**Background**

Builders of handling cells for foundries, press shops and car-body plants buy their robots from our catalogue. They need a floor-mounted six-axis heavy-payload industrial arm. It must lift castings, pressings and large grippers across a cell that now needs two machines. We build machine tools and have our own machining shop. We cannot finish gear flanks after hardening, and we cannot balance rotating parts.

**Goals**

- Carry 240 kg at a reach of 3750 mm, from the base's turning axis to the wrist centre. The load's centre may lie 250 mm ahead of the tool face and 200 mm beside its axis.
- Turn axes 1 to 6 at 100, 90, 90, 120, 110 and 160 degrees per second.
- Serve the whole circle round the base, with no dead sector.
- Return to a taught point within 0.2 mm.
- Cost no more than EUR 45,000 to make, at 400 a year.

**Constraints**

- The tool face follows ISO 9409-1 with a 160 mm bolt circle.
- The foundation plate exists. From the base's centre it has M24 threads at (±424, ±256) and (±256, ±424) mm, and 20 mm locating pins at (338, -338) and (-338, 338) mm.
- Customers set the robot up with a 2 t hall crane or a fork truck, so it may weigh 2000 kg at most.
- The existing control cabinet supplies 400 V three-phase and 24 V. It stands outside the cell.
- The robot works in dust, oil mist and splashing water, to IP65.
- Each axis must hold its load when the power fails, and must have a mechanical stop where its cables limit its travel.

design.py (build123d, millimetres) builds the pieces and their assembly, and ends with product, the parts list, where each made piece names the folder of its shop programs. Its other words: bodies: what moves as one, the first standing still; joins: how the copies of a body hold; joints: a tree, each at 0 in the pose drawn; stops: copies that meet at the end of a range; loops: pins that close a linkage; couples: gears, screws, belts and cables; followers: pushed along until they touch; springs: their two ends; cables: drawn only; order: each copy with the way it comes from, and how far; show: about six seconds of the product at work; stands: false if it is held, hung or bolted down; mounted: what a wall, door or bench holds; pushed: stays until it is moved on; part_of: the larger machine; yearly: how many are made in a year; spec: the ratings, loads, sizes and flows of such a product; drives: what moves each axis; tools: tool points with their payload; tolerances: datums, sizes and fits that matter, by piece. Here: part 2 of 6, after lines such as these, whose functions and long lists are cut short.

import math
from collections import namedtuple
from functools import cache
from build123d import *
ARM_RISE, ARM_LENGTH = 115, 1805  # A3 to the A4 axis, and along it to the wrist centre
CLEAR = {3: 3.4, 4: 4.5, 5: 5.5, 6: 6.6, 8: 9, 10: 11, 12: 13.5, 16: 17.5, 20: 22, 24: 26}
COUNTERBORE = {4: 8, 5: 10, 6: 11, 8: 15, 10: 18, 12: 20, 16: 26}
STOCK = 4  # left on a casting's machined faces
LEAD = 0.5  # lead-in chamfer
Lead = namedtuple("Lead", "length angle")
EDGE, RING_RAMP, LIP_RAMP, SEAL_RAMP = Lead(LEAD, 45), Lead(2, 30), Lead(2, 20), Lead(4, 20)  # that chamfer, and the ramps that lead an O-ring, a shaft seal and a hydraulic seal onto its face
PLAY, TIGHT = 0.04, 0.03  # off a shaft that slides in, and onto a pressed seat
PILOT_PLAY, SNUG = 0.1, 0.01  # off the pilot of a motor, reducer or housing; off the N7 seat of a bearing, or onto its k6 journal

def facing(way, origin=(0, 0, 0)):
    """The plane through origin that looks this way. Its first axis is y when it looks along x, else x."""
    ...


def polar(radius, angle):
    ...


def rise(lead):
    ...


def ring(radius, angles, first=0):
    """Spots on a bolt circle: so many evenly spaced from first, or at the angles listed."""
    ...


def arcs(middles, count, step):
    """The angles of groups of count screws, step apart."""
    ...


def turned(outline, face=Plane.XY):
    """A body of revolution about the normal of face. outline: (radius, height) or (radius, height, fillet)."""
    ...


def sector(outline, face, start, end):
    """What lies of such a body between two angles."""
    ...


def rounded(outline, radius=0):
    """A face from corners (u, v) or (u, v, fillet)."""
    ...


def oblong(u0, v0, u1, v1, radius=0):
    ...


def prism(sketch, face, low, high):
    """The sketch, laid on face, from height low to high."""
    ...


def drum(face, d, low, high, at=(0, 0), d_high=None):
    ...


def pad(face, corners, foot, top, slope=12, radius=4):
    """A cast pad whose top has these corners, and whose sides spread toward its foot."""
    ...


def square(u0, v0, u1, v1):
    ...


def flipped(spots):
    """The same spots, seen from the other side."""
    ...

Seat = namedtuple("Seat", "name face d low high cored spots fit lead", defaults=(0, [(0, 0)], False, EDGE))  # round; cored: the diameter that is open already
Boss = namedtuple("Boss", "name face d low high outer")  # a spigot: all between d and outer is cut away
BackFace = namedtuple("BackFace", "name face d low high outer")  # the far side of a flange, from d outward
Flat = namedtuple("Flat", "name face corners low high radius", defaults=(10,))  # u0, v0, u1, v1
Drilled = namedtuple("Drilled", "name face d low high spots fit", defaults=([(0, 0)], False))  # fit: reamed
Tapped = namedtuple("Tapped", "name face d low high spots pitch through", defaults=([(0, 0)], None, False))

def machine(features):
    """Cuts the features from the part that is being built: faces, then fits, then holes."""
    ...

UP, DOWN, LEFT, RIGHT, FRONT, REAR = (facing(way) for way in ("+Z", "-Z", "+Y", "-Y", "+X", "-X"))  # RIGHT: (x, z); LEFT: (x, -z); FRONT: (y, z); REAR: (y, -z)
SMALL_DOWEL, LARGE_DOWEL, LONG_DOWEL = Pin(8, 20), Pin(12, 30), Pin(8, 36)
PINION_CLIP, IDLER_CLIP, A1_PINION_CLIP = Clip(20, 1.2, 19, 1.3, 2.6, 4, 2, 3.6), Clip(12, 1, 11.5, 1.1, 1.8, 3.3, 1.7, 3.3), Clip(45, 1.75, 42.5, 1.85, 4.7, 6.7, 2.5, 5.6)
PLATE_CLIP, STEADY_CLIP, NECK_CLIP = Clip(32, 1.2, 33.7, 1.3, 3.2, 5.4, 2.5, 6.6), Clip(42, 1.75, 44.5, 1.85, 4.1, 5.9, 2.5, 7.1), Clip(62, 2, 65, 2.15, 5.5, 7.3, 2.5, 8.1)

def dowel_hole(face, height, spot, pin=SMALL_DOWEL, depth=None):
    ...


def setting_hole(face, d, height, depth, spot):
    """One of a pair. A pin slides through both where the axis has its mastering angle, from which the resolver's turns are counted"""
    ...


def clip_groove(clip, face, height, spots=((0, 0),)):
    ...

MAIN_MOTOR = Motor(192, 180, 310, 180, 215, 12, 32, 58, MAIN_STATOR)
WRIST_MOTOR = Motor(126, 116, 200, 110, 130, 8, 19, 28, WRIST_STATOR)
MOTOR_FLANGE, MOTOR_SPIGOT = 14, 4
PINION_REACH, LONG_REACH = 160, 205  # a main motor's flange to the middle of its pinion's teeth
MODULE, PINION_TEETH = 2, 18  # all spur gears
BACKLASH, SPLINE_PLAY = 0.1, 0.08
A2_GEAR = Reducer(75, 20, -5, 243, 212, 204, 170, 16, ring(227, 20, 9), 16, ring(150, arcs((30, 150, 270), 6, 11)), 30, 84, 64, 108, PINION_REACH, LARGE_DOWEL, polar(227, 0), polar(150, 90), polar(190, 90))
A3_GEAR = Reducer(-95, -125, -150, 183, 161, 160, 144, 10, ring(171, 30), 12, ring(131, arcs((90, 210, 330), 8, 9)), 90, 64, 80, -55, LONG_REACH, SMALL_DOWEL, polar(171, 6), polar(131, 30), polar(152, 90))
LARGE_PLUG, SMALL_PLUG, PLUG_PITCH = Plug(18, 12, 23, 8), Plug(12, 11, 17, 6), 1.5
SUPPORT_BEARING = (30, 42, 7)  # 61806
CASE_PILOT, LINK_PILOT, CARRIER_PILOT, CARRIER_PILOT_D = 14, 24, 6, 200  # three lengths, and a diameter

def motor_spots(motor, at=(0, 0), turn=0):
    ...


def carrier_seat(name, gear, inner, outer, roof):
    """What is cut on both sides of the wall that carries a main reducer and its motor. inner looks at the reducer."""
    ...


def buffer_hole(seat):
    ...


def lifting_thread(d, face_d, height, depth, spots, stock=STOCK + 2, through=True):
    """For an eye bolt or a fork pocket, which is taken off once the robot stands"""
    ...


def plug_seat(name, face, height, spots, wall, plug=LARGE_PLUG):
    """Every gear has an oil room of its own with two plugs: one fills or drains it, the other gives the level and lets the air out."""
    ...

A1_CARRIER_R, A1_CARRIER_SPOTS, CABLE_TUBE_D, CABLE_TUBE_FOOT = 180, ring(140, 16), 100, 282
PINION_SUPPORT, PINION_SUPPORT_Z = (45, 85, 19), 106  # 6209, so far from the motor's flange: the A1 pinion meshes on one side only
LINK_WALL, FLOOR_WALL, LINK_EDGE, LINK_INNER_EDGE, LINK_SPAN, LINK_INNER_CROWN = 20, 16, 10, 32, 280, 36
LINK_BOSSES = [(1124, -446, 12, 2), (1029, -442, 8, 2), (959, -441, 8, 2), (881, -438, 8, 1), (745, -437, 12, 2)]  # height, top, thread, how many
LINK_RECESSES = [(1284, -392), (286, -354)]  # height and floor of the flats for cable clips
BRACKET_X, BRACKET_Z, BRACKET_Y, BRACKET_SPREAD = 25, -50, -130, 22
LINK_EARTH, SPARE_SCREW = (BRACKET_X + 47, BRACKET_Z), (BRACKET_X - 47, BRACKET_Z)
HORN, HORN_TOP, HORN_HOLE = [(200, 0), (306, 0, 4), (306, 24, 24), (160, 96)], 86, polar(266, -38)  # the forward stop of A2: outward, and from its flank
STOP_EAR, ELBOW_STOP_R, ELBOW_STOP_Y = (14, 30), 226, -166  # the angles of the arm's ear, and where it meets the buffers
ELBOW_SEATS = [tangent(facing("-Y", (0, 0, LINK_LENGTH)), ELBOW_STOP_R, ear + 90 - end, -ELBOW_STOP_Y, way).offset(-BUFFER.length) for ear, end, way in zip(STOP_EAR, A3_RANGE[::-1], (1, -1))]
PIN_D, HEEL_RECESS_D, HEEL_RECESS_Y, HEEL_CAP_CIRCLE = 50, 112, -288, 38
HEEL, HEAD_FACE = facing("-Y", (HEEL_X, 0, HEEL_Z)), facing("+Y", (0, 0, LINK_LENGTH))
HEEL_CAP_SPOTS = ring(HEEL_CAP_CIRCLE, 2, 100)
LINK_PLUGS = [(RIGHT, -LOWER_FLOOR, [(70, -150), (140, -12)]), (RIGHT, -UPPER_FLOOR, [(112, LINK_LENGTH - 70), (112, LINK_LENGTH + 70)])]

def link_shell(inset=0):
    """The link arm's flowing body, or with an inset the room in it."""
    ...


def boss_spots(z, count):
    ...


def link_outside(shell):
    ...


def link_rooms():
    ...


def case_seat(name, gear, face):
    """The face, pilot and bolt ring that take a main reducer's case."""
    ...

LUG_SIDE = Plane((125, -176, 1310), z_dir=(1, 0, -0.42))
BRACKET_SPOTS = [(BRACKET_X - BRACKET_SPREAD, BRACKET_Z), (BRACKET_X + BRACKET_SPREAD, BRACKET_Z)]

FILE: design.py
LINK_CUTS = [
    *case_seat("A2", A2_GEAR, LEFT),
    *case_seat("A3", A3_GEAR, HEAD_FACE),
    *map(buffer_hole, ELBOW_SEATS),
    Tapped("Accessory holes", RIGHT, 8, HORN_TOP - 16, HORN_TOP + 1, [HORN_HOLE]),
    Tapped("Accessory holes", LUG_SIDE, 6, -12, 2),
    Seat("Heel face", HEEL, HEEL_RECESS_D - 6, -HEEL_RECESS_Y, -HEEL_RECESS_Y + 4),
    Seat("Heel pin bore", HEEL, PIN_D, 150, -HEEL_RECESS_Y, fit=True),
    Tapped("Heel pin screws", HEEL, 8, -HEEL_RECESS_Y - 16, -HEEL_RECESS_Y, HEEL_CAP_SPOTS),
    Flat("Bracket face", RIGHT, (BRACKET_X - 64, BRACKET_Z - 16, BRACKET_X + 64, BRACKET_Z + 16), -BRACKET_Y, -BRACKET_Y + 4),
    Tapped("Bracket screws", RIGHT, 8, -BRACKET_Y - 16, -BRACKET_Y, BRACKET_SPOTS),
    Tapped("Earth screws", RIGHT, 6, -BRACKET_Y - 14, -BRACKET_Y, [LINK_EARTH, SPARE_SCREW]),
    *[Tapped("Accessory holes", RIGHT, d, -top - 16, -top + 1, boss_spots(z, count)) for z, top, d, count in LINK_BOSSES],
    *[Tapped("Clip holes", RIGHT, 6, -floor - 10, -floor + 1, [(-15, z), (15, z)]) for z, floor in LINK_RECESSES],
    *[cut for name, (face, height, spots) in zip(("A2", "A3"), LINK_PLUGS) for cut in plug_seat(name, face, height, spots, FLOOR_WALL)],
]


def make_link_arm():
    with BuildPart() as link:
        add(link_outside(link_shell()))
        for room in link_rooms():
            add(room, mode=Mode.SUBTRACT)
        machine(LINK_CUTS)
    return link.part


# ---------------------------------------------------------------- arm: A3 at the origin, x along the tube
ARM_REAR, ARM_FRONT, ARM_WALL = -215, 875, 10
ARM_R = (134, 125)  # at the rear and at the front
CUP_R, CUP_INSIDE, CUP_ROOF = 190, 168, 130
CUP_RIM = [(4, -210), (14, -140), (30, -80), (62, -32), (112, -4), (150, 2)]  # y, z
TUBE_BORE, JOINT_PILOT, JOINT_FLANGE = 196, 206, 30
JOINT_SPOTS = ring(113, [*arcs((0, 180), 6, 9.2), *arcs((70, 110, 250, 290), 2, 9.2)])
EXTENSION_SPOTS = ring(113, [*arcs((0, 180), 6, 9.2), *arcs((79, 101, 259, 281), 2, 9.2)])
EXTENSION_DOWEL, JOINT_DOWEL, WASHER = polar(113, 45), polar(113, 90), (10.5, 18, 1.6)
SHAFT_CENTRES = MODULE * (PINION_TEETH + 62) / 2
SHAFT_ANGLES = (145, 35)  # the connecting shafts of A4 and A5
SHAFT_SPOTS = ring(SHAFT_CENTRES, SHAFT_ANGLES)
MOTOR_WALL = (-137, 92, 137, 230)
TOP_PADS, TOP_PAD_Z = (388, 726), ARM_RISE + 146
TOP_PAD_HOLES, SIDE_PAD_HOLES = [(x, y) for x in TOP_PADS for y in (-36, 36)], [(472, 146), (520, 146)]
SIDE_PAD = [(452, 131), (462, 163), (528, 163), (540, 131), (528, 121), (462, 121)]
CLAMP_PAD, CLAMP_Y, CLAMP_SPOTS = (338, 58, 404, 156), -136, [(384, 140), (384, 72)]
BELLY_PAD, BELLY_Z, CLIP_SPOT, GROMMET_SPOT = [(362, -42), (404, -44), (430, -70), (486, -70), (500, -30), (470, 20), (362, 20)], ARM_RISE - 140, (388, -30), (300, 52)
SIDE_PAD_TOP, ELBOW_WEB, NICK_X, NICK_ANGLE = 140, [(160, -66), (286, 26), (286, 70), (160, 70)], 815, 25
EAR = [(204, 60), (204, 178, 4), (250, 178, 8), (330, 112), (330, 60)]
ZEROING_LUG, BELLY_HOLES = [polar(176, -57), polar(206, -54), polar(206, -45), polar(176, -42)], [(440, -56), (473, -56)]
# The leads of the A6 motor run taut through three cast eyes that pass their plugs, 100 from the connecting shafts in any pose
GROMMET_D, GUIDE_R, GUIDE_D, GUIDE_LENGTH, GUIDE_WEB, GUIDES = 40, 76, 56, 16, 14, (420, 610, 800)
GUIDE_SPOT = polar(GUIDE_R, -90)
ARM_EYE = (75, -66, 236)  # one M16 eye lifts the arm with the wrist
A3_INNER, A3_OUTER = RIGHT, LEFT
TUBE_FRONT, TUBE_REAR = facing("+X", (0, 0, ARM_RISE)), facing("-X", (0, 0, ARM_RISE))
STEADY_SEAT, STEADY_FACE = 785, 799  # two lugs here carry the connecting shafts, which would whirl without them
STEADY_SHIM = (36, SUPPORT_BEARING[1] - PILOT_PLAY, 1)  # it keeps the circlip's lugs off the bearing's inner ring
SIDE_CLIPS = [((200, ARM_RISE), 130), ((ARM_REAR + 11, 150), MOTOR_WALL[2])]  # (x, z) and y, for the leads of the rear motors
ARM_EARTH = (424, -22)


def cup_pocket(grow=0):
    """The room for the A3 motor."""
    with BuildSketch() as outline:
        Circle(CUP_INSIDE + grow)
        add(oblong(-200, CUP_ROOF + grow, 200, 220), mode=Mode.SUBTRACT)
        fillet(outline.vertices(), 30 + grow)
    return outline.sketch


def elbow_relief(grow=0):
    """The flat beside the tube, in which the A3 reducer turns."""
    face = -A3_GEAR.carrier_face + STOCK - grow * 1.4
    return turned([(0, face), (CUP_R + grow, face), (CUP_R + 14 + grow, 160), (0, 160)], RIGHT)


def webbed_lug(angle, radius, d, web, low, high):
    """A round lug in the tube, on a web that runs out to its wall."""
    with BuildSketch() as outline:
        with Locations((radius, 0)):
            Circle(d / 2)
        add(oblong(radius, -web / 2, ARM_R[0], web / 2))
    return prism(outline.sketch.moved(Rot(0, 0, angle)), TUBE_FRONT, low, high)


@cache
def arm_outside():
    with BuildPart() as body:
        add(turned([(0, ARM_REAR + 12), (ARM_R[0], ARM_REAR + 12, 10), (ARM_R[1], ARM_FRONT + STOCK), (0, ARM_FRONT + STOCK)], TUBE_FRONT))
        add(elbow_relief(), mode=Mode.SUBTRACT)
        with BuildPart(mode=Mode.PRIVATE) as cup:
            add(turned([(0, A3_GEAR.carrier_face - STOCK - 0.5), (CUP_R - 6, A3_GEAR.carrier_face - STOCK - 0.5, 4), (CUP_R + 2, 0), (CUP_R - 2, 118), (0, 118)], LEFT))
            with BuildSketch(FRONT.offset(-250)):
                with BuildLine():
                    Spline(*CUP_RIM)
                    Polyline(CUP_RIM[-1], (CUP_RIM[-1][0], CUP_RIM[0][1]), CUP_RIM[0])
                make_face()
            extrude(amount=500, mode=Mode.SUBTRACT)
        add(cup.part)
        add(prism(oblong(*MOTOR_WALL, 20), FRONT, ARM_REAR - STOCK, ARM_REAR + 24))
        add(sector(EAR, RIGHT, *STOP_EAR))
        add(pad(RIGHT, ZEROING_LUG, 48, 80, 6, 4))
        add([pad(UP, square(x - 16, -50, x + 16, 50), TOP_PAD_Z - 34, TOP_PAD_Z + 2, 14) for x in TOP_PADS])
        add(pad(RIGHT, SIDE_PAD, 108, SIDE_PAD_TOP, 12, 5))
        add(pad(RIGHT, ELBOW_WEB, 0, 74, 14, 10))
        add(pad(RIGHT, square(*CLAMP_PAD), 104, -CLAMP_Y + 2, 8, 8))
        add(pad(DOWN, flipped(BELLY_PAD), -BELLY_Z - 42, -BELLY_Z + 2, 14, 8))
        add(pad(DOWN, flipped(square(GROMMET_SPOT[0] - 34, GROMMET_SPOT[1] - 26, GROMMET_SPOT[0] + 34, GROMMET_SPOT[1] + 26)), -BELLY_Z - 48, -BELLY_Z - 8, 6, 18))
        add(pad(UP, square(ARM_EYE[0] - 35, ARM_EYE[1] - 20, ARM_EYE[0] + 35, ARM_EYE[1] + 20), 196, ARM_EYE[2] + 2, 6, 8))
        nick = rounded([(NICK_X - 70, -129), (NICK_X, -113, 4), (NICK_X + 4, -140), (NICK_X - 70, -140)])
        add([prism(nick, RIGHT, *span).moved(Pos(0, 0, ARM_RISE) * Rot(side * NICK_ANGLE, 0, 0)) for side in (1, -1) for span in ((-70, -5), (5, 70))], mode=Mode.SUBTRACT)
    return body.part


@cache
def arm_rooms():
    flange = ARM_FRONT - JOINT_FLANGE
    with BuildPart() as room:
        add(turned([(0, ARM_REAR + 22), (ARM_R[0] - ARM_WALL, ARM_REAR + 22, 8), (ARM_R[1] - ARM_WALL + 1, flange - 120, 20), (TUBE_BORE / 2 + 2, flange, 6), (TUBE_BORE / 2 + 2, ARM_FRONT + 40), (0, ARM_FRONT + 40)], TUBE_FRONT))
        add(elbow_relief(ARM_WALL), mode=Mode.SUBTRACT)
        add(prism(cup_pocket(ARM_WALL), RIGHT, -200, 200), mode=Mode.SUBTRACT)
        add(prism(oblong(-260, -100, -100, 96), RIGHT, -200, 200), mode=Mode.SUBTRACT)
        add([drum(TUBE_FRONT, WRIST_MOTOR.pilot - 60, ARM_REAR - 40, ARM_REAR + 26, spot) for spot in SHAFT_SPOTS])
        add([webbed_lug(angle, SHAFT_CENTRES, SUPPORT_BEARING[1] + 14, 44, STEADY_SEAT - 7, STEADY_FACE + 1.5) for angle in SHAFT_ANGLES], mode=Mode.SUBTRACT)
        add([webbed_lug(-90, GUIDE_R, GUIDE_D, GUIDE_WEB, x, x + GUIDE_LENGTH) for x in GUIDES], mode=Mode.SUBTRACT)
        add([turned([(0, x - 1), (GROMMET_D / 2 + 3, x - 1), (GROMMET_D / 2, x + 3, 3), (GROMMET_D / 2, x + GUIDE_LENGTH - 3, 3), (GROMMET_D / 2 + 3, x + GUIDE_LENGTH + 1), (0, x + GUIDE_LENGTH + 1)], TUBE_FRONT).moved(Pos(0, *GUIDE_SPOT)) for x in GUIDES])
        add(drum(UP, 32, ARM_EYE[2] - 42, ARM_EYE[2], ARM_EYE[:2], 38), mode=Mode.SUBTRACT)
    return [room.part, prism(cup_pocket(), RIGHT, -170, -A3_GEAR.motor_face - STOCK) + drum(LEFT, MAIN_MOTOR.pilot - 10, -130, 0)]


ARM_CUTS = [
    *carrier_seat("A3", A3_GEAR, A3_INNER, A3_OUTER, 246),
    Seat("Carrier screw faces", A3_OUTER, 22, A3_GEAR.motor_face, A3_GEAR.motor_face + STOCK + 2, 0, A3_GEAR.carrier_spots),
    Tapped("A3 motor screws", A3_OUTER, 12, A3_GEAR.motor_face - 22, A3_GEAR.motor_face, motor_spots(MAIN_MOTOR)),
    Seat("Side clip face", LEFT, 34, SIDE_CLIPS[0][1], SIDE_CLIPS[0][1] + 2, 0, flipped([SIDE_CLIPS[0][0]])),
    *[Tapped("Side clip", LEFT, 6, y - 12, y, flipped([spot])) for spot, y in SIDE_CLIPS],
    Flat("Clamp face", RIGHT, (CLAMP_PAD[0] - 12, CLAMP_PAD[1] - 12, CLAMP_PAD[2] + 12, CLAMP_PAD[3] + 12), -CLAMP_Y, -CLAMP_Y + 4),
    Tapped("Clamp screws", RIGHT, 8, -CLAMP_Y - 12, -CLAMP_Y, CLAMP_SPOTS),
    Tapped("Accessory holes", RIGHT, 6, SIDE_PAD_TOP - 9, SIDE_PAD_TOP + 1, SIDE_PAD_HOLES),
    Seat("Front face", TUBE_FRONT, 2 * ARM_R[1] + 10, ARM_FRONT, ARM_FRONT + STOCK + 1, TUBE_BORE),
    Seat("Front pilot", TUBE_FRONT, JOINT_PILOT, ARM_FRONT - 9, ARM_FRONT, TUBE_BORE, fit=True),
    Seat("Steady faces", TUBE_FRONT, SUPPORT_BEARING[1] + 3, STEADY_FACE, ARM_FRONT - 9, 0, SHAFT_SPOTS),
    Seat("Shaft ways", TUBE_FRONT, SUPPORT_BEARING[1] - 5, STEADY_SEAT - 8, STEADY_FACE, 0, SHAFT_SPOTS),
    Seat("Steady seats", TUBE_FRONT, SUPPORT_BEARING[1] - SNUG, STEADY_SEAT, STEADY_FACE, SUPPORT_BEARING[1] - 6, SHAFT_SPOTS, True),
    clip_groove(STEADY_CLIP, TUBE_FRONT, STEADY_SEAT + SUPPORT_BEARING[2] + STEADY_SHIM[2], SHAFT_SPOTS),
    dowel_hole(TUBE_FRONT, ARM_FRONT, EXTENSION_DOWEL),
    Tapped("Extension screws", TUBE_FRONT, 10, ARM_FRONT - 23, ARM_FRONT, EXTENSION_SPOTS),
    Flat("Motor faces", REAR, (MOTOR_WALL[0] - 14, -MOTOR_WALL[3] - 14, MOTOR_WALL[2] + 14, -MOTOR_WALL[1] + 14), -ARM_REAR, -ARM_REAR + STOCK + 1),
    Seat("Motor pilots", TUBE_REAR, WRIST_MOTOR.pilot, -ARM_REAR - MOTOR_SPIGOT - 1, -ARM_REAR, WRIST_MOTOR.pilot - 64, flipped(SHAFT_SPOTS), True),
    Tapped("Motor screws", TUBE_REAR, 8, -ARM_REAR - 13, -ARM_REAR, [s for at in flipped(SHAFT_SPOTS) for s in motor_spots(WRIST_MOTOR, at)]),
    *[Flat("Top pads", UP, (x - 30, -64, x + 30, 64), TOP_PAD_Z, TOP_PAD_Z + 4) for x in TOP_PADS],
    Tapped("Top pad holes", UP, 10, TOP_PAD_Z - 14, TOP_PAD_Z, TOP_PAD_HOLES),
    *lifting_thread(16, 36, ARM_EYE[2], 30, [ARM_EYE[:2]], through=False),
    Flat("Belly pad", DOWN, (348, -34, 515, 86), -BELLY_Z, -BELLY_Z + 4),
    Tapped("Clip holes", DOWN, 6, -BELLY_Z - 12, -BELLY_Z, flipped([CLIP_SPOT, ARM_EARTH, *BELLY_HOLES])),
    Seat("Grommet hole", DOWN, GROMMET_D, -BELLY_Z - 50, -BELLY_Z - 6, 0, flipped([GROMMET_SPOT])),
    Tapped("Zeroing lug", RIGHT, 6, 70, 81, [polar(197, -50)]),
]


def make_arm():
    with BuildPart() as arm:
        add(arm_outside())
        for room in arm_rooms():
            add(room, mode=Mode.SUBTRACT)
        machine(ARM_CUTS)
    return arm.part


# ---------------------------------------------------------------- arm extension: on the A4 axis, x measured from A3
EXTENSION_FRONT, EXTENSION_R, EXTENSION_FLANGE = 1240, 124.5, 25
SCOOP_FLOOR, SCOOP_END, SCOOP_WALL = 95, 1190, 9
SCOOP_HALF = {0: 38, 90: 55, 180: 38, 270: 55}
SCOOP_START = ARM_FRONT + EXTENSION_FLANGE


def scoop(turn, wall=0):
    """A pocket for one group of screws: flat at the flange, then rising to the tube's skin. With wall: the bulge that it makes inside."""
    floor, start, end, half = SCOOP_FLOOR - wall, SCOOP_START + 2 - 2 * wall, SCOOP_END + wall, SCOOP_HALF[turn] + wall
    with BuildPart() as cut:
        with BuildSketch(RIGHT.offset(-110)):
            with BuildLine():
                ramp = Spline((start + 70, floor), (end, EXTENSION_R + floor - SCOOP_FLOOR + 1), tangents=[(1, 0), polar(1, 11)])
                Polyline(ramp @ 1, (end, 160), (start, 160), (start, floor), ramp @ 0)
            make_face()
        extrude(amount=220)
        add(prism(rounded([(2 - half, floor - 4), (half - 2, floor - 4), (half + 36, 170), (-half - 36, 170)]), FRONT, start - 1, end + 1), mode=Mode.INTERSECT)
    return cut.part.moved(Rot(turn, 0, 0))


@cache
def extension_outside():
    with BuildPart() as body:
        rear = ARM_FRONT - STOCK
        add(turned([(0, rear - 8), (JOINT_PILOT / 2 + STOCK, rear - 8), (JOINT_PILOT / 2 + STOCK, rear), (EXTENSION_R, rear), (EXTENSION_R, EXTENSION_FRONT + STOCK), (0, EXTENSION_FRONT + STOCK)], FRONT))
        for turn in SCOOP_HALF:
            add(scoop(turn), mode=Mode.SUBTRACT)
    return body.part


@cache
def extension_rooms():
    with BuildPart() as room:
        add(turned([(0, ARM_FRONT - 50), (TUBE_BORE / 2, ARM_FRONT - 50), (TUBE_BORE / 2, SCOOP_START), (EXTENSION_R - 12, SCOOP_START + 40), (EXTENSION_R - 12, EXTENSION_FRONT - 60, 20),
                    (TUBE_BORE / 2 + 2, EXTENSION_FRONT - 34, 6), (TUBE_BORE / 2 + 2, EXTENSION_FRONT + 40), (0, EXTENSION_FRONT + 40)], FRONT))
        for turn in SCOOP_HALF:
            add(scoop(turn, SCOOP_WALL), mode=Mode.SUBTRACT)
    return [room.part]


EXTENSION_CUTS = [
    Seat("Spigot face", REAR, JOINT_PILOT + 20, -ARM_FRONT + 8, -ARM_FRONT + 9 + STOCK, TUBE_BORE - 4),
    Boss("Spigot", REAR, JOINT_PILOT - PILOT_PLAY, -ARM_FRONT, -ARM_FRONT + 8, 2 * EXTENSION_R + 10),
    Drilled("Arm screws", REAR, CLEAR[10], -SCOOP_START - 3, -ARM_FRONT, EXTENSION_SPOTS),
    Seat("Front face", FRONT, 2 * EXTENSION_R + 10, EXTENSION_FRONT, EXTENSION_FRONT + STOCK + 1, TUBE_BORE),
    Seat("Front pilot", FRONT, JOINT_PILOT, EXTENSION_FRONT - 11, EXTENSION_FRONT, TUBE_BORE, fit=True),
    Tapped("Wrist screws", FRONT, 10, EXTENSION_FRONT - 32, EXTENSION_FRONT, JOINT_SPOTS),
    dowel_hole(REAR, -ARM_FRONT, *flipped([EXTENSION_DOWEL])),
    dowel_hole(FRONT, EXTENSION_FRONT, JOINT_DOWEL, LONG_DOWEL, 13),
    *[Flat("Screw seats", face, (SCOOP_START, -half - 6, SCOOP_START + 18, half + 6), SCOOP_FLOOR - 0.5, 125, 6) for face, half in zip((UP, RIGHT, DOWN, LEFT), SCOOP_HALF.values())],
]


def make_arm_extension():
    with BuildPart() as extension:
        add(extension_outside())
        add(extension_rooms(), mode=Mode.SUBTRACT)
        machine(EXTENSION_CUTS)
    return extension.part


# ---------------------------------------------------------------- wrist castings: the wrist centre at the origin
PLATE_REAR, CASE_REAR, CASE_FRONT, CASE_R = EXTENSION_FRONT - ARM_LENGTH, -553, -393, 124
A4_PILOT_R, A4_REAR, WEB_REAR, GEAR_BORE = 96, -452, -466, 204
A4_CASE_SPOTS = ring(84, [*arcs((90,), 3, 24), *arcs((230, 310), 5, 16)])
PLATE_SPOTS = ring(113, 4, 45)
CASE_PLUGS = [(DOWN, [(-483, 0), (-516, 0)]), (UP, [(-500, 0)])]
A4_CASE_DOWEL = polar(84, 0)
NEEDLE_BEARING_BORE, NEEDLE_BEARING_OD, NEEDLE_BEARING_L = 14, 20, 12  # HK1412
NEEDLE_BEARING_NEEDLE, NEEDLE_BEARING_N, NEEDLE_BEARING_WALL = 2, 19, 1.0


@cache
def gear_case_outside():
    return turned([(0, CASE_REAR - STOCK), (CASE_R, CASE_REAR - STOCK), (CASE_R, CASE_FRONT + STOCK), (0, CASE_FRONT + STOCK)], FRONT)


@cache
def gear_case_rooms():
    r, front = GEAR_BORE / 2 - 0.5, A4_PILOT_R - STOCK
    return [turned([(0, CASE_REAR - 40), (r - 3, CASE_REAR - 40), (r - 3, CASE_REAR + 16), (r + 2, CASE_REAR + 22), (r + 2, WEB_REAR - STOCK, 3), (66, WEB_REAR - STOCK), (66, A4_REAR + STOCK), (front, A4_REAR + STOCK, 3), (front, CASE_FRONT + 40), (0, CASE_FRONT + 40)], FRONT)]


GEAR_CASE_CUTS = [
    Seat("Front face", FRONT, 2 * CASE_R + 10, CASE_FRONT, CASE_FRONT + STOCK + 1, 180),
    Seat("A4 reducer seat", FRONT, 2 * A4_PILOT_R, A4_REAR, CASE_FRONT, 128, fit=True, lead=RING_RAMP),
    Drilled("Needle bearings", FRONT, NEEDLE_BEARING_OD - TIGHT, WEB_REAR - STOCK - 1, A4_REAR, SHAFT_SPOTS, True),
    dowel_hole(FRONT, A4_REAR, A4_CASE_DOWEL),
    Drilled("A4 case screws", FRONT, CLEAR[8], WEB_REAR - STOCK - 1, A4_REAR, A4_CASE_SPOTS),
    Drilled("Wrist screws", FRONT, CLEAR[10], (CASE_FRONT + CASE_REAR) / 2 - 2, CASE_FRONT, JOINT_SPOTS),
    Seat("Rear face", REAR, 2 * CASE_R + 10, -CASE_REAR, -CASE_REAR + STOCK + 1, 190),
    Seat("Plate pilot", REAR, GEAR_BORE, -CASE_REAR - 22, -CASE_REAR, 190, fit=True, lead=RING_RAMP),
    Seat("Web face", REAR, GEAR_BORE - 8, -WEB_REAR, -WEB_REAR + STOCK + 1, 128),
    Drilled("Wrist screws", REAR, CLEAR[10], -(CASE_FRONT + CASE_REAR) / 2 - 2, -CASE_REAR, JOINT_SPOTS),
    Tapped("Plate screws", REAR, 6, -CASE_REAR - 12, -CASE_REAR, PLATE_SPOTS),
    dowel_hole(REAR, -CASE_REAR, *flipped([JOINT_DOWEL]), LONG_DOWEL, 13),
    *[cut for face, spots in CASE_PLUGS for cut in plug_seat("A4", face, CASE_R - 3, spots, 18)],
]


def make_gear_case():
    with BuildPart() as case:
        add(gear_case_outside())
        add(gear_case_rooms(), mode=Mode.SUBTRACT)
        machine(GEAR_CASE_CUTS)
    return case.part


NECK_REAR, NECK_FLANGE, NECK_FLANGE_R, NECK_R, NECK_BORE = -360, -335, 103, (66, 60), 100
NECK_SPOTS = ring(83, arcs((30, 150, 270), 7, 14))
KNUCKLE_R, KNUCKLE_NEAR, A5_FLANGE, A5_FACE, A5_FLANGE_R = 62, -58, 32, 56, 87
A5_CARRIER_SPOTS, A5_CARRIER_DOWEL = ring(78, arcs((87, -87), 7, 11)), polar(75, 25)
A4_CARRIER_DOWEL, A4_SETTING, A5_SETTING = polar(83, 90), polar(97.5, -90), polar(105, 180)
A5_PILOT, NOSE_BORE, NOSE_CAP_X = 88, 65, 45
TUBE_BEARING, NECK_SEAL = (35, 62, 14), (38, 52, 7)  # 6007
BEVEL_BACK, MITRE_BACK, SHIM = 62, 32, 0.5  # the shoulders behind the large and the small mitre gears, from their apex; a shim between sets the backlash
NECK_WEB = -BEVEL_BACK - TUBE_BEARING[2]
NECK_SEAL_X, REAR_SEAL_X = NECK_WEB - NECK_SEAL[2] - 0.5, NECK_REAR + 4
QUILL_PILOT, QUILL_D, QUILL_COLLAR, QUILL_SPOTS = 52, 75, 78, ring(31.5, 4, 45)
GAUGE_AT, GAUGE_FACE, GAUGE_WIDTH, GAUGE_SLOT = (-128, -6), 59, 18, 18.3  # past the end of A5 the swing housing meets the neck, and misses the gauge
KNUCKLE_PLUGS = [(0, 8), (0, -18)]


@cache
def neck_outside():
    with BuildPart() as body:
        add(turned([(0, NECK_REAR - STOCK), (NECK_FLANGE_R, NECK_REAR - STOCK), (NECK_FLANGE_R, NECK_FLANGE + 1, 7), (NECK_R[0], NECK_FLANGE + 4, 6), (NECK_R[1], -10), (0, -10)], FRONT))
        add(turned([(0, KNUCKLE_NEAR - STOCK), (KNUCKLE_R, KNUCKLE_NEAR - STOCK), (KNUCKLE_R, A5_FLANGE - 3, 3), (A5_FLANGE_R, A5_FLANGE - 1, 4), (A5_FLANGE_R, A5_FACE + STOCK + 2), (0, A5_FACE + STOCK + 2)], LEFT))
    return body.part


@cache
def neck_rooms():
    with BuildPart() as room:
        add(turned([(0, NECK_REAR - 40), (NECK_BORE / 2 - 3, NECK_REAR - 40), (NECK_BORE / 2 - 3, NECK_FLANGE), (NECK_R[0] - 12, NECK_FLANGE + 24), (NECK_R[1] - 14, NECK_WEB - 20, 6), (22, NECK_WEB - 14),
                    (22, NECK_WEB + STOCK), (27, NECK_WEB + STOCK + 1), (27, -55), (34, -48), (42.5, -48, 4), (42.5, 9, 4), (0, 9)], FRONT))
        add(turned([(0, -38), (44, -38, 8), (44, 22, 6), (A5_PILOT / 2 - 3, 30), (A5_PILOT / 2 - 3, A5_FACE + 40), (0, A5_FACE + 40)], LEFT))
    return [room.part]

NECK_CUTS = [
    Seat("Rear face", REAR, 2 * NECK_FLANGE_R + 10, -NECK_REAR, -NECK_REAR + STOCK + 1, NECK_BORE - 10),
    Seat("Rear pilot", REAR, NECK_BORE, -NECK_REAR - CARRIER_PILOT, -NECK_REAR, NECK_BORE - 10, fit=True),
    BackFace("Screw face", REAR, 148, -NECK_FLANGE - 6, -NECK_FLANGE, 2 * NECK_FLANGE_R + 4),
    Drilled("A4 carrier screws", REAR, CLEAR[10], -NECK_FLANGE - 1, -NECK_REAR, flipped(NECK_SPOTS)),
    dowel_hole(REAR, -NECK_REAR, *flipped([A4_CARRIER_DOWEL])),
    setting_hole(REAR, 5, -NECK_REAR, NECK_FLANGE - NECK_REAR + 2, *flipped([A4_SETTING])),
    Seat("A5 face", LEFT, 2 * A5_FLANGE_R + 8, A5_FACE, A5_FACE + STOCK + 4, A5_PILOT - 10),
    Seat("A5 pilot", LEFT, A5_PILOT, A5_FACE - CARRIER_PILOT - 1, A5_FACE, A5_PILOT - 10, fit=True),
    Drilled("A5 carrier screws", LEFT, CLEAR[8], A5_FLANGE - 3, A5_FACE, A5_CARRIER_SPOTS),
    dowel_hole(LEFT, A5_FACE, A5_CARRIER_DOWEL),
    Seat("Setting face", LEFT, 14, NECK_R[1], NECK_R[1] + 3, 0, [A5_SETTING]),
    setting_hole(LEFT, 8, NECK_R[1], 8, A5_SETTING),
    Seat("Quill face", RIGHT, 2 * KNUCKLE_R + 8, -KNUCKLE_NEAR, -KNUCKLE_NEAR + STOCK + 1),
    Seat("Quill bore", RIGHT, QUILL_PILOT, 36, -KNUCKLE_NEAR, fit=True),
    Tapped("Quill screws", RIGHT, 5, -KNUCKLE_NEAR - 12, -KNUCKLE_NEAR, QUILL_SPOTS),
    Seat("A5 screw faces", RIGHT, 14, -A5_FLANGE, -A5_FLANGE + 4, 0, A5_CARRIER_SPOTS),
    Flat("Gauge face", RIGHT, (GAUGE_AT[0] - 25, GAUGE_AT[1] - GAUGE_SLOT / 2, GAUGE_AT[0] + 25, GAUGE_AT[1] + GAUGE_SLOT / 2), GAUGE_FACE, GAUGE_FACE + 7, 6),
    Tapped("Gauge screw", RIGHT, 4, GAUGE_FACE - 7, GAUGE_FACE, [GAUGE_AT]),
    Seat("Nose bore", FRONT, NOSE_BORE, 20, A5_FLANGE_R + 1, fit=False),
    Seat("Seal seat", FRONT, NECK_SEAL[1], NECK_SEAL_X, NECK_WEB + STOCK + 1, 44),
    Seat("Bearing seat", FRONT, TUBE_BEARING[1] - SNUG, NECK_WEB, -48, NECK_SEAL[1]),  # its lead-in is cast
    clip_groove(NECK_CLIP, FRONT, -BEVEL_BACK),
    *plug_seat("A5", UP, KNUCKLE_R - 2, KNUCKLE_PLUGS, 26, SMALL_PLUG),
]


def make_wrist_neck():
    with BuildPart() as neck:
        add(neck_outside())
        add(neck_rooms(), mode=Mode.SUBTRACT)
        machine(NECK_CUTS)
    return neck.part


DRUM_R, DRUM_INNER, DRUM_FACE, A5_CASE_R, A5_CASE_FLANGE = 122, 76, 127, 97, (113, 113)  # the case's flange: radius, and y of its seat
DRUM_RIM = DRUM_FACE - 0.3  # the cover clamps the reducer's flange, and stays clear of the rim
A5_CASE_SPOTS, A5_CASE_DOWEL, A6_CASE_DOWEL = ring(105, 12, 15), polar(105, 90), polar(93, 0)
NOSE_R, NOSE_FACE, A6_PILOT = 104, 160, 150
A6_CASE_SPOTS = ring(93, arcs((45, 135, 225, 315), 5, 8.8))
CHEEK_INNER, SIDE_FLOOR, SIDE_FACE, SIDE_R, SIDE_NOSE = -63, -84, -105, 72, (158, 60)
SIDE_TEETH, IDLER_TEETH = 28, 30
SIDE_STEP = MODULE * SIDE_TEETH
IDLER_ANGLE = math.degrees(math.acos(2 * SIDE_TEETH / (SIDE_TEETH + IDLER_TEETH)))  # off the line between the side gears, and clear of the trunnion
IDLER_AT = polar(MODULE * (SIDE_TEETH + IDLER_TEETH) / 2, IDLER_ANGLE)
TRUNNION_BEARING = (QUILL_D, 95, 10)  # 61815
SIDE_SCREWS = [(-60, 0), *[(x, side * z) for x, z in ((-26, 55), (70, 56), (132, 51)) for side in (1, -1)]]
DRIVER_WAYS, CHEEK_PLUGS, CHEEK_PLUG_Z = [spot for spot in A5_CARRIER_SPOTS if spot[0] > 25], [(-4, 93), (17, 93)], 69
A5_SWING, IDLER_PIN_D = 120, 12
SECOND_QUILL = facing("-Y", (2 * SIDE_STEP, 0, 0))


def side_outline(by=0):
    x, z = SIDE_NOSE
    r = SIDE_R - by
    with BuildSketch() as outline:
        with BuildLine():
            ThreePointArc(polar(r, 86), (-r, 0), polar(r, -86))
            Line(polar(r, -86), (x - by - 10, by - z))
            ThreePointArc((x - by - 10, by - z), (x - by, 0), (x - by - 10, z - by))
            Line((x - by - 10, z - by), polar(r, 86))
        make_face()
        fillet(outline.vertices().group_by(Axis.X)[-1], 12)
    return outline.sketch


def throat():
    """What the neck sweeps between the cheeks."""
    gap = 4
    reach, limit = KNUCKLE_R + gap - 1, 180 - A5_SWING - 1.5
    tip, wing = reach / math.sin(math.radians(limit)), polar(300, limit)
    with BuildPart() as room:
        with BuildSketch(RIGHT.offset(-DRUM_INNER)):
            add(rounded([(tip, 0, 28), (tip + wing[0], wing[1]), (-300, wing[1]), (-300, -wing[1]), (tip + wing[0], -wing[1])]))
        extrude(amount=DRUM_INNER - CHEEK_INNER)
        fillet([e for e in room.edges().group_by(Axis.Y)[0] if e.center().X > 0 and abs(e.center().Z) < wing[1] - 1], 38)
        add(drum(LEFT, 2 * KNUCKLE_R + 2 * gap - 1, CHEEK_INNER, 0))
        add(drum(LEFT, 2 * A5_FLANGE_R + 2 * gap, A5_FLANGE - 14, DRUM_INNER))
    return room.part


@cache
def swing_outside():
    with BuildPart() as body:
        add(drum(FRONT, 2 * NOSE_R, 60, NOSE_FACE + STOCK))
        add(drum(LEFT, 2 * DRUM_R, DRUM_INNER - 6, DRUM_RIM + STOCK))
        add(prism(rounded([(70, -98), (NOSE_FACE - 6, -52, 14), (NOSE_FACE - 6, 52, 14), (70, 98)]), LEFT, 50, DRUM_FACE - 8))
        add(prism(side_outline(), RIGHT, -CHEEK_INNER - 6, -SIDE_FACE + STOCK))
        add(throat(), mode=Mode.SUBTRACT)
    return body.part


@cache
def swing_rooms():
    x = 2 * SIDE_STEP
    with BuildPart() as bevels:
        add(turned([(0, x - 12), (17, x - 12, 5), (30, x + 6), (A6_PILOT / 2 - 8, NOSE_FACE - 12, 4), (A6_PILOT / 2 - STOCK, NOSE_FACE + 40), (0, NOSE_FACE + 40)], FRONT))
        add(prism(oblong(60, -100, NOSE_FACE - 4, 100), RIGHT, 38, 120), mode=Mode.SUBTRACT)
    gears = prism(rounded([(-45, -47, 41), (x + 32, -30, 26), (x + 32, 30, 26), (-45, 47, 41)]), RIGHT, -SIDE_FLOOR + STOCK, -SIDE_FACE + 40) + drum(RIGHT, TRUNNION_BEARING[1] - 2 * STOCK, 40, 100)
    return [bevels.part, gears + drum(SECOND_QUILL, QUILL_PILOT - 2 * STOCK, 14, 100), drum(LEFT, 2 * (A5_CASE_R - STOCK), DRUM_INNER - 10, DRUM_FACE + 40)]


SWING_CUTS = [
    Seat("Drum face", LEFT, 2 * DRUM_R + 10, DRUM_RIM, DRUM_RIM + STOCK + 1, 182),
    Seat("A5 flange seat", LEFT, 2 * A5_CASE_FLANGE[0] + 1, A5_CASE_FLANGE[1], DRUM_RIM, 182),
    Seat("A5 pilot", LEFT, 2 * A5_CASE_R, DRUM_INNER - 0.5, A5_CASE_FLANGE[1], 182, fit=True, lead=RING_RAMP),
    dowel_hole(LEFT, A5_CASE_FLANGE[1], A5_CASE_DOWEL),
    setting_hole(LEFT, 8, A5_CASE_FLANGE[1], A5_CASE_FLANGE[1] - DRUM_INNER + 1, A5_SETTING),
    Tapped("A5 case screws", LEFT, 8, A5_CASE_FLANGE[1] - 16, A5_CASE_FLANGE[1], A5_CASE_SPOTS),
    Flat("Side face", RIGHT, (-SIDE_R - 12, -SIDE_R - 12, SIDE_NOSE[0] + 12, SIDE_R + 12), -SIDE_FACE, -SIDE_FACE + STOCK + 1),
    Seat("Gear room", RIGHT, 100, -SIDE_FLOOR, -SIDE_FACE, 80),
    Flat("Gear room", RIGHT, (0, -40, 2 * SIDE_STEP + 40, 40), -SIDE_FLOOR, -SIDE_FACE, 32),
    Seat("Idler room", RIGHT, 68, -SIDE_FLOOR, -SIDE_FACE, 46, [IDLER_AT]),
    Seat("Oil way", RIGHT, 8, 30, -SIDE_FACE, 0, [(144, -31)]),
    Seat("Driver ways", RIGHT, 10, -CHEEK_INNER - 10, -SIDE_FACE, 0, DRIVER_WAYS),  # for the A5 carrier's screws
    Seat("Trunnion bore", RIGHT, TRUNNION_BEARING[1] - SNUG, -CHEEK_INNER - 1, -SIDE_FLOOR, 84, fit=True),
    Seat("Quill seat", SECOND_QUILL, QUILL_D + 1, -KNUCKLE_NEAR, -SIDE_FLOOR),
    Seat("Collar relief", SECOND_QUILL, QUILL_COLLAR + 1, -SIDE_FLOOR - 0.5, -SIDE_FLOOR, QUILL_D),  # the quill bears on the floor of its seat alone
    Seat("Quill bore", SECOND_QUILL, QUILL_PILOT, 13, -KNUCKLE_NEAR, fit=True),
    Tapped("Quill screws", SECOND_QUILL, 5, -KNUCKLE_NEAR - 12, -KNUCKLE_NEAR, QUILL_SPOTS),
    Drilled("Idler pin", RIGHT, IDLER_PIN_D, -SIDE_FLOOR - 15, -SIDE_FLOOR, [IDLER_AT], True),
    Tapped("Cover screws", RIGHT, 5, -SIDE_FACE - 10, -SIDE_FACE, SIDE_SCREWS),
    Seat("Nose face", FRONT, 2 * NOSE_R + 10, NOSE_FACE, NOSE_FACE + STOCK + 1, A6_PILOT - 20),
    Seat("A6 pilot", FRONT, A6_PILOT, NOSE_FACE - 8.5, NOSE_FACE, 0, fit=True, lead=RING_RAMP),
    dowel_hole(FRONT, NOSE_FACE, A6_CASE_DOWEL),
    *plug_seat("A6", DOWN, CHEEK_PLUG_Z, CHEEK_PLUGS, 24, SMALL_PLUG),
    Tapped("A6 case screws", FRONT, 8, NOSE_FACE - 16, NOSE_FACE, A6_CASE_SPOTS),
]


def make_swing_housing():
    with BuildPart() as swing:
        add(swing_outside())
        for room in swing_rooms():
            add(room, mode=Mode.SUBTRACT)
        machine(SWING_CUTS)
    return swing.part


# ---------------------------------------------------------------- turned pieces
# A Round runs along z from start. outside and bore: (diameter, up to which z). grooves: (floor diameter, from, to). ramps: (diameter, z, lead) of corners that a seal passes.
# reliefs: grooves behind a thread that carries a changing load, whose corners are round.
Round = namedtuple("Round", "start outside bore grooves ramps reliefs", defaults=((), (), (), ()))
RELIEF_R = 1.5
Keyway = namedtuple("Keyway", "key d middle")  # closed, in a shaft of diameter d, toward +x
Broached = namedtuple("Broached", "key d low high")  # in a hub, toward +x
Teeth = namedtuple("Teeth", "count low high module backlash", defaults=(MODULE, BACKLASH))
Splined = namedtuple("Splined", "low high")  # through a hub
Key = namedtuple("Key", "width height length in_shaft in_hub")  # DIN 6885 A
DRILLED_D = CLEAR[10]
KEY_5, KEY_10 = Key(5, 5, 12, 3, 2.3), Key(10, 8, 36, 5, 3.3)
SPLINE_TEETH, SPLINE_MODULE, SPLINE_BORE, SPLINE_NECK = 17, 1, 15, 14  # on the wrist motors and their shafts: it slides, and lets a shaft lie a little askew


def lead_at(steps, k, z, other, side, ramps):
    """A step has a lead-in at each corner that stands out; a drilled screw hole has none."""
    d = steps[k][0]
    stands_out = d > DRILLED_D and (not 0 <= other < len(steps) or side * (d - steps[other][0]) >= 4 * LEAD)
    return next((lead for *corner, lead in ramps if corner == [d, z]), EDGE if stands_out else None)


def contour(start, steps, side, ramps=()):
    """(radius, z) along the outside (side 1) or the bore (side -1)."""
    points, z = [], start
    for k, (d, end) in enumerate(steps):
        for at, way, other in ((z, 1, k - 1), (end, -1, k + 1)):
            lead = lead_at(steps, k, at, other, side, ramps)
            points += [(d / 2 - side * rise(lead), at), (d / 2, at + way * lead.length)][::way] if lead else [(d / 2, at)]
        z = end
    return points


def diameter_at(steps, z):
    return next(d for d, end in steps if z < end)


def in_bore(sizes, d, z):
    """Whether a groove with this floor is cut from the bore."""
    return bool(sizes.bore) and d - diameter_at(sizes.bore, z) < diameter_at(sizes.outside, z) - d


def revolved(sizes):
    end = sizes.outside[-1][1]
    with BuildPart() as body:
        add(turned(contour(sizes.start, sizes.outside, 1, sizes.ramps) + contour(sizes.start, sizes.bore or [(0, end)], -1, sizes.ramps)[::-1]))
        for d, low, high in sizes.grooves:
            middle = (low + high) / 2
            mouth = diameter_at(sizes.bore, middle) - 1 if in_bore(sizes, d, middle) else diameter_at(sizes.outside, middle) + 1
            add(turned(square(d / 2, low, mouth / 2, high)), mode=Mode.SUBTRACT)
        for d, low, high in sizes.reliefs:
            mouth = diameter_at(sizes.outside, (low + high) / 2) / 2 + 0.2
            add(turned([(d / 2, low, RELIEF_R), (mouth, low), (mouth, high), (d / 2, high, RELIEF_R)]), mode=Mode.SUBTRACT)
    return body.part


def tip_d(count, module=MODULE):
    return module * (count + 2)


def flank(count, module, backlash):
    """(radius, half angle of the tooth) up one involute flank, from the root."""
    pitch, pressure = module * count / 2, math.radians(20)
    base, root, tip = pitch * math.cos(pressure), pitch - 1.25 * module, pitch + module
    involute = lambda r: math.sqrt(max(r * r / base**2 - 1, 0)) - math.acos(min(base / r, 1))
    half = (math.pi * module / 2 - backlash) / (2 * pitch) + involute(pitch)
    first = max(base, root)
    return [(r, math.degrees(half - involute(r))) for r in [root] * (root < base - 0.05) + [first + (tip - first) * k / 4 for k in range(5)]]


def spur_outline(count, module=MODULE, backlash=BACKLASH):
    side = flank(count, module, backlash)
    edges = []
    for k in range(count):
        middle, step = 360 * k / count, 360 / count
        up, down = [polar(r, middle - a) for r, a in side], [polar(r, middle + a) for r, a in side[::-1]]
        edges += [Edge.make_spline(up[-5:]), Edge.make_three_point_arc(up[-1], polar(side[-1][0], middle), down[0]), Edge.make_spline(down[:5])]
        edges += [Edge.make_line(*up[:2]), Edge.make_line(*down[-2:])] if len(side) > 5 else []
        edges.append(Edge.make_three_point_arc(down[-1], polar(side[0][0], middle + step / 2), polar(side[0][0], middle + step - side[0][1])))
    return Face(Wire(edges))


def spline_corners():
    """The outline of the broach for a splined hub."""
    side = flank(SPLINE_TEETH, SPLINE_MODULE, 0)
    side.append((side[-1][0] + 0.2, side[-1][1]))
    return [polar(r, 360 * k / SPLINE_TEETH + a) for k in range(SPLINE_TEETH) for r, a in [(r, -a) for r, a in side] + side[::-1]]


def spline(low, high):
    return Teeth(SPLINE_TEETH, low, high, SPLINE_MODULE, SPLINE_PLAY)


def meshing(count, other, toward, other_turn=0):
    """The turn of a wheel of count teeth that lies toward this angle from one of other teeth."""
    return (toward + 180 + 180 / count + (toward - other_turn) * other / count) % (360 / count)


def key_body(key, d, middle):
    with BuildPart() as body:
        with BuildSketch(FRONT.offset(d / 2 - key.in_shaft)):
            with Locations((0, middle)):
                SlotOverall(key.length, key.width, rotation=90)
        extrude(amount=key.height)
    return body.part


def ring_groove(d, middle, side=1):
    """For an O-ring of 3 mm cord that seals on this diameter, squeezed by a fifth: in the shaft (side 1) or in the bore (side -1)."""
    return d - side * 4.8, middle - 2, middle + 2


def shaft_piece(sizes, *features):
    """A turned piece with its teeth, keyways and milled features."""
    with BuildPart() as piece:
        add(revolved(sizes))
        for f in features:
            if isinstance(f, Keyway):
                add(key_body(*f), mode=Mode.SUBTRACT)
            elif isinstance(f, Broached):
                add(prism(oblong(0, -f.key.width / 2, f.d / 2 + f.key.in_hub, f.key.width / 2), UP, f.low, f.high), mode=Mode.SUBTRACT)
            elif isinstance(f, Teeth):
                add(prism(Face(Wire.make_circle(tip_d(f.count, f.module) / 2 + 1), [spur_outline(f.count, f.module, f.backlash).outer_wire()]), UP, f.low, f.high), mode=Mode.SUBTRACT, clean=False)
            elif isinstance(f, Splined):
                add(prism(rounded(spline_corners()), UP, f.low, f.high), mode=Mode.SUBTRACT, clean=False)
            else:
                machine([f])
    return piece.part


CABLE_TUBE_TOP, CABLE_TUBE_BORE, CABLE_TUBE_RING = 500, 88, CABLE_TUBE_FOOT + 12
CABLE_TUBE = Round(CABLE_TUBE_FOOT, [(CABLE_TUBE_D + 3 * TIGHT, CABLE_TUBE_TOP)], [(CABLE_TUBE_BORE, CABLE_TUBE_TOP)], [ring_groove(CABLE_TUBE_D, CABLE_TUBE_RING)])


def make_cable_tube():
    return shaft_piece(CABLE_TUBE)


# The main motors' pinions, from the motor's flange
def main_pinion(reach, shoulder, *journal):
    end, screw_face, neck = reach + 12, MAIN_MOTOR.stub + 78, reach - 30
    bore = [(MAIN_MOTOR.shaft, MAIN_MOTOR.stub), (CLEAR[10], screw_face), (COUNTERBORE[10], end)]
    grooves = [(30, neck, reach - 12), (40, 51, MAIN_MOTOR.stub), *[(A1_PINION_CLIP.groove, PINION_CLIP_Z, PINION_CLIP_Z + A1_PINION_CLIP.slot) for _ in journal]]
    return Round(6, [(52, shoulder), *[(d, neck) for d in journal], (tip_d(PINION_TEETH), end)], bore, grooves, [(COUNTERBORE[10], end, None)])


def main_pinion_cuts(reach):
    return [Broached(KEY_10, MAIN_MOTOR.shaft, 6, 51), Teeth(PINION_TEETH, reach - 12, reach + 12)]


PINION_CLIP_Z = PINION_SUPPORT_Z + PINION_SUPPORT[2]
MAIN_PINION, A3_PINION = main_pinion(PINION_REACH, PINION_SUPPORT_Z, PINION_SUPPORT[0] + SNUG), main_pinion(LONG_REACH, 66)


def make_main_pinion():
    return shaft_piece(MAIN_PINION, *main_pinion_cuts(PINION_REACH))


def make_a3_pinion():
    return shaft_piece(A3_PINION, *main_pinion_cuts(LONG_REACH))


# The wrist's drive train, along the A4 axis from the wrist centre
WRIST_TEETH, WHEEL_WIDTH, A4_WHEEL_X, A5_WHEEL_X = 62, 14, -490, -508
PLATE_FRONT, A6_MOTOR_FACE, PINION_TAIL = -514, -575, -619
SHAFT_FLOAT = 4  # free at each end of a connecting shaft, whose splines slide: it takes up the scatter of the arm, the tube and the welds
SHAFT_REAR, SHAFT_END = ARM_REAR - ARM_LENGTH + MOTOR_SPIGOT + SHAFT_FLOAT, A6_MOTOR_FACE - MOTOR_FLANGE - SHAFT_FLOAT
PINION_BEARING, SMALL_BEARING, IDLER_BEARING = (20, 32, 7), (17, 40, 12), (12, 32, 10)  # 61804, 6203, 6201
PINION_SEAL, A6_SHAFT_SEAL, QUILL_SEAL = (25, 32, 7), (20, 26, 4), (22, 32, 7)
A4_INPUT_D, TUBE_D, WHEEL_SEAT, BEVEL_BORE, MITRE_BORE, SHAFT_D = 55, NECK_SEAL[0], 34, 32, 15, WRIST_MOTOR.shaft
PINION_SEAT, NEEDLE_X = A6_MOTOR_FACE + 8, WEB_REAR + 1  # a pinion runs in a ball bearing behind its teeth and a needle bearing before them
SPACER_D, SPACER_BORE, SPACER_LENGTH = PINION_BEARING[1] - PILOT_PLAY, 29, 4  # it sets the bore's circlip behind the pinion's, whose lugs turn inside it
SPACER_SEAT = PINION_SEAT - SPACER_LENGTH
A6_TURN = 45


def wrist_pinion(wheel):
    journal, shoulder = PINION_SEAT - 3.5, PINION_SEAT + PINION_BEARING[2]
    steps = [(SHAFT_D, journal), (PINION_BEARING[0], shoulder), (PINION_SEAL[0], wheel - 1), (tip_d(PINION_TEETH), wheel + WHEEL_WIDTH + 1), (NEEDLE_BEARING_BORE, NEEDLE_X + NEEDLE_BEARING_L)]
    return Round(PINION_TAIL, steps, (), [(SPLINE_NECK, SHAFT_END, journal), (PINION_CLIP.groove, PINION_SEAT - PINION_CLIP.slot, PINION_SEAT)], [(PINION_BEARING[0], journal, Lead(1, 15)), (PINION_SEAL[0], shoulder, LIP_RAMP)])


def wrist_pinion_cuts(wheel):
    return [spline(PINION_TAIL, SHAFT_END), Teeth(PINION_TEETH, wheel - 1, wheel + WHEEL_WIDTH + 1)]


def make_a4_pinion():
    return shaft_piece(wrist_pinion(A4_WHEEL_X), *wrist_pinion_cuts(A4_WHEEL_X))


def make_a5_pinion():
    return shaft_piece(wrist_pinion(A5_WHEEL_X), *wrist_pinion_cuts(A5_WHEEL_X))


def make_bearing_spacer():
    with BuildPart() as spacer:
        add(sleeve(SPACER_BORE, SPACER_D, 0, SPACER_LENGTH))
    return spacer.part


def wrist_wheel(bore):
    return Round(0, [(tip_d(WRIST_TEETH), WHEEL_WIDTH)], [(bore, WHEEL_WIDTH)])


def wrist_wheel_cuts(bore):
    return [Broached(KEY_5, bore, 0, WHEEL_WIDTH), Teeth(WRIST_TEETH, 0, WHEEL_WIDTH)]


def make_a4_wheel():
    return shaft_piece(wrist_wheel(A4_INPUT_D - TIGHT - SNUG), *wrist_wheel_cuts(A4_INPUT_D))


def make_a5_wheel():
    return shaft_piece(wrist_wheel(WHEEL_SEAT - SNUG), *wrist_wheel_cuts(WHEEL_SEAT))


MITRE_SEAT = MITRE_BACK + SMALL_BEARING[2]
TUBE_START, TUBE_END, WHEEL_SHOULDER = PLATE_FRONT - SUPPORT_BEARING[2], -MITRE_SEAT - 1, A5_WHEEL_X + WHEEL_WIDTH
A5_TUBE = Round(TUBE_START, [(SUPPORT_BEARING[0] + SNUG, PLATE_FRONT + 2), (WHEEL_SEAT + TIGHT, WHEEL_SHOULDER), (TUBE_D, NECK_WEB), (TUBE_BEARING[0], -BEVEL_BACK), (BEVEL_BORE + TIGHT, TUBE_END)],
                [(A6_SHAFT_SEAL[1], TUBE_START + A6_SHAFT_SEAL[2]), (22, TUBE_END)], ramps=[(TUBE_D, WHEEL_SHOULDER, LIP_RAMP)])
A5_TUBE_CUTS = [Keyway(KEY_5, WHEEL_SEAT, A5_WHEEL_X + 7), Keyway(KEY_5, BEVEL_BORE, -BEVEL_BACK + 8)]


def make_a5_tube():
    return shaft_piece(A5_TUBE, *A5_TUBE_CUTS)


MITRE_TOE, MITRE_KEY = 17, MITRE_BACK - 7
A6_SHAFT_REAR, A6_SHAFT_NECK = A6_MOTOR_FACE + WRIST_MOTOR.stub + 1, (-532, TUBE_START - 2)
A6_SHAFT = Round(A6_SHAFT_REAR, [(SHAFT_D, A6_SHAFT_NECK[1]), (A6_SHAFT_SEAL[0], -MITRE_SEAT), (SMALL_BEARING[0], -MITRE_BACK), (MITRE_BORE + TIGHT, -MITRE_TOE)], (), [(SPLINE_NECK, *A6_SHAFT_NECK)],
                 [(A6_SHAFT_SEAL[0], A6_SHAFT_NECK[1], Lead(1.3, 20))])
A6_SHAFT_CUTS = [spline(A6_SHAFT_REAR, A6_SHAFT_NECK[0]), Keyway(KEY_5, MITRE_BORE, -MITRE_KEY)]


def make_a6_shaft():
    return shaft_piece(A6_SHAFT, *A6_SHAFT_CUTS)


COUPLING_D = 30
COUPLING_END = A6_SHAFT_NECK[1] - 0.5
COUPLING = Round(A6_MOTOR_FACE + MOTOR_SPIGOT + 0.5, [(COUPLING_D, COUPLING_END)], [(SPLINE_BORE, COUPLING_END)])
COUPLING_CUTS = [Splined(COUPLING.start, COUPLING_END)]


def make_a6_coupling():
    return shaft_piece(COUPLING, *COUPLING_CUTS)


# A connecting shaft is a tube with a case-hardened, splined hub welded into each end, and a collar against which its steady bearing is pressed.
# It turns at 4480 rpm at most, and would whirl at about 6000. Its splines, and those of the A6 coupling, are packed with grease for splines
# After welding it is straightened to 0.1 and balanced to G 6.3, on machines that this shop lacks
DRIVE_TUBE_D, DRIVE_TUBE_WALL = 30.16, 3  # drawn tube of 1 3/16 inch
HUB_LENGTH, HUB_HARD, HUB_SPIGOT, HUB_SEAT = 50, 30, 8, 24.4  # a hub is hard only along its splines, away from its weld
DRIVE_TUBE_BORE, SLIP_D = DRIVE_TUBE_D - 2 * DRIVE_TUBE_WALL, 29.4  # it passes the bearing, and the circlip that is drawn together
STEADY_Z = STEADY_SEAT - ARM_LENGTH
DRIVE_TUBE_REAR, DRIVE_TUBE_FRONT = SHAFT_REAR + HUB_LENGTH, SHAFT_END - HUB_LENGTH
DRIVE_TUBE_NOSE = [*[((SUPPORT_BEARING[0] + SNUG) / 2, STEADY_Z + z) for z in (0, 7)], (SLIP_D / 2, STEADY_Z + 9), (SLIP_D / 2, DRIVE_TUBE_FRONT)]  # the journal, and what slips through the bearing
HUB_SEATS = [(DRIVE_TUBE_REAR, DRIVE_TUBE_REAR + HUB_SPIGOT + 1), (DRIVE_TUBE_FRONT - HUB_SPIGOT - 1, DRIVE_TUBE_FRONT)]
SHAFT_HUB = Round(0, [(SLIP_D, HUB_LENGTH), (HUB_SEAT - 2 * SNUG, HUB_LENGTH + HUB_SPIGOT)], [(SPLINE_BORE, HUB_HARD), (20, HUB_LENGTH + HUB_SPIGOT)])
SHAFT_HUB_CUTS = [Splined(0, HUB_HARD)]
SHAFT_COLLAR = Round(-10, [(34, 0)], [(DRIVE_TUBE_D + PILOT_PLAY, 0)])


def make_connecting_shaft():
    outside, bore = DRIVE_TUBE_D / 2, DRIVE_TUBE_BORE / 2
    with BuildPart() as shaft:
        add(turned([(bore, DRIVE_TUBE_REAR), (outside, DRIVE_TUBE_REAR), (outside, STEADY_Z), *DRIVE_TUBE_NOSE, (bore, DRIVE_TUBE_FRONT)]))
        add([drum(UP, HUB_SEAT, *span) for span in HUB_SEATS], mode=Mode.SUBTRACT)
    return shaft.part


def make_shaft_hub():
    return shaft_piece(SHAFT_HUB, *SHAFT_HUB_CUTS)


def make_shaft_collar():
    return shaft_piece(SHAFT_COLLAR)


PLATE_RING, PLATE_STEP = CASE_REAR + 6, CASE_REAR + 12
MOTOR_PLATE = Round(A6_MOTOR_FACE, [(JOINT_PILOT - PILOT_PLAY, PLATE_REAR), (2 * CASE_R, CASE_REAR), (GEAR_BORE - PILOT_PLAY, PLATE_STEP), (120, PLATE_FRONT)],
                    [(WRIST_MOTOR.pilot, A6_MOTOR_FACE + MOTOR_SPIGOT + 1), (36, PLATE_FRONT - SUPPORT_BEARING[2]), (SUPPORT_BEARING[1] - SNUG, PLATE_FRONT)], [ring_groove(GEAR_BORE, PLATE_RING)])
A6_MOTOR_SPOTS = motor_spots(WRIST_MOTOR, turn=A6_TURN)
MOTOR_PLATE_CUTS = [
    Seat("Pinion ways", DOWN, 28, -PLATE_STEP - 1, -A6_MOTOR_FACE, 0, flipped(SHAFT_SPOTS)),
    Seat("Pinion bearings", DOWN, PINION_BEARING[1] - SNUG, -PINION_SEAT - PINION_BEARING[2], -A6_MOTOR_FACE, 27, flipped(SHAFT_SPOTS), True),
    clip_groove(PLATE_CLIP, DOWN, -SPACER_SEAT, flipped(SHAFT_SPOTS)),
    Seat("Seal seats", UP, PINION_SEAL[1], PLATE_STEP - PINION_SEAL[2], PLATE_STEP, 27, SHAFT_SPOTS, True),
    dowel_hole(DOWN, -PLATE_REAR, *flipped([JOINT_DOWEL]), LONG_DOWEL, CASE_REAR - PLATE_REAR + 1),
    Drilled("Wrist screws", DOWN, CLEAR[10], -CASE_REAR - 1, -PLATE_REAR, JOINT_SPOTS),
    Drilled("Plate screws", DOWN, CLEAR[6], -CASE_REAR - 1, -PLATE_REAR, PLATE_SPOTS),
    Seat("Plate screw heads", DOWN, COUNTERBORE[6], -PLATE_REAR - 6.5, -PLATE_REAR, 0, PLATE_SPOTS),
    Tapped("Motor screws", DOWN, 8, -A6_MOTOR_FACE - 14, -A6_MOTOR_FACE, A6_MOTOR_SPOTS),
]


def make_motor_plate():
    return shaft_piece(MOTOR_PLATE, *MOTOR_PLATE_CUTS)


# Across the wrist, from its middle plane toward the side cover
QUILL_END, SIDE_GEAR_LOW, SIDE_GEAR_HIGH = -SIDE_FLOOR + 2, 90, 102
QUILL_SEAL_Z, QUILL_SEAT = 56, QUILL_END - SMALL_BEARING[2]
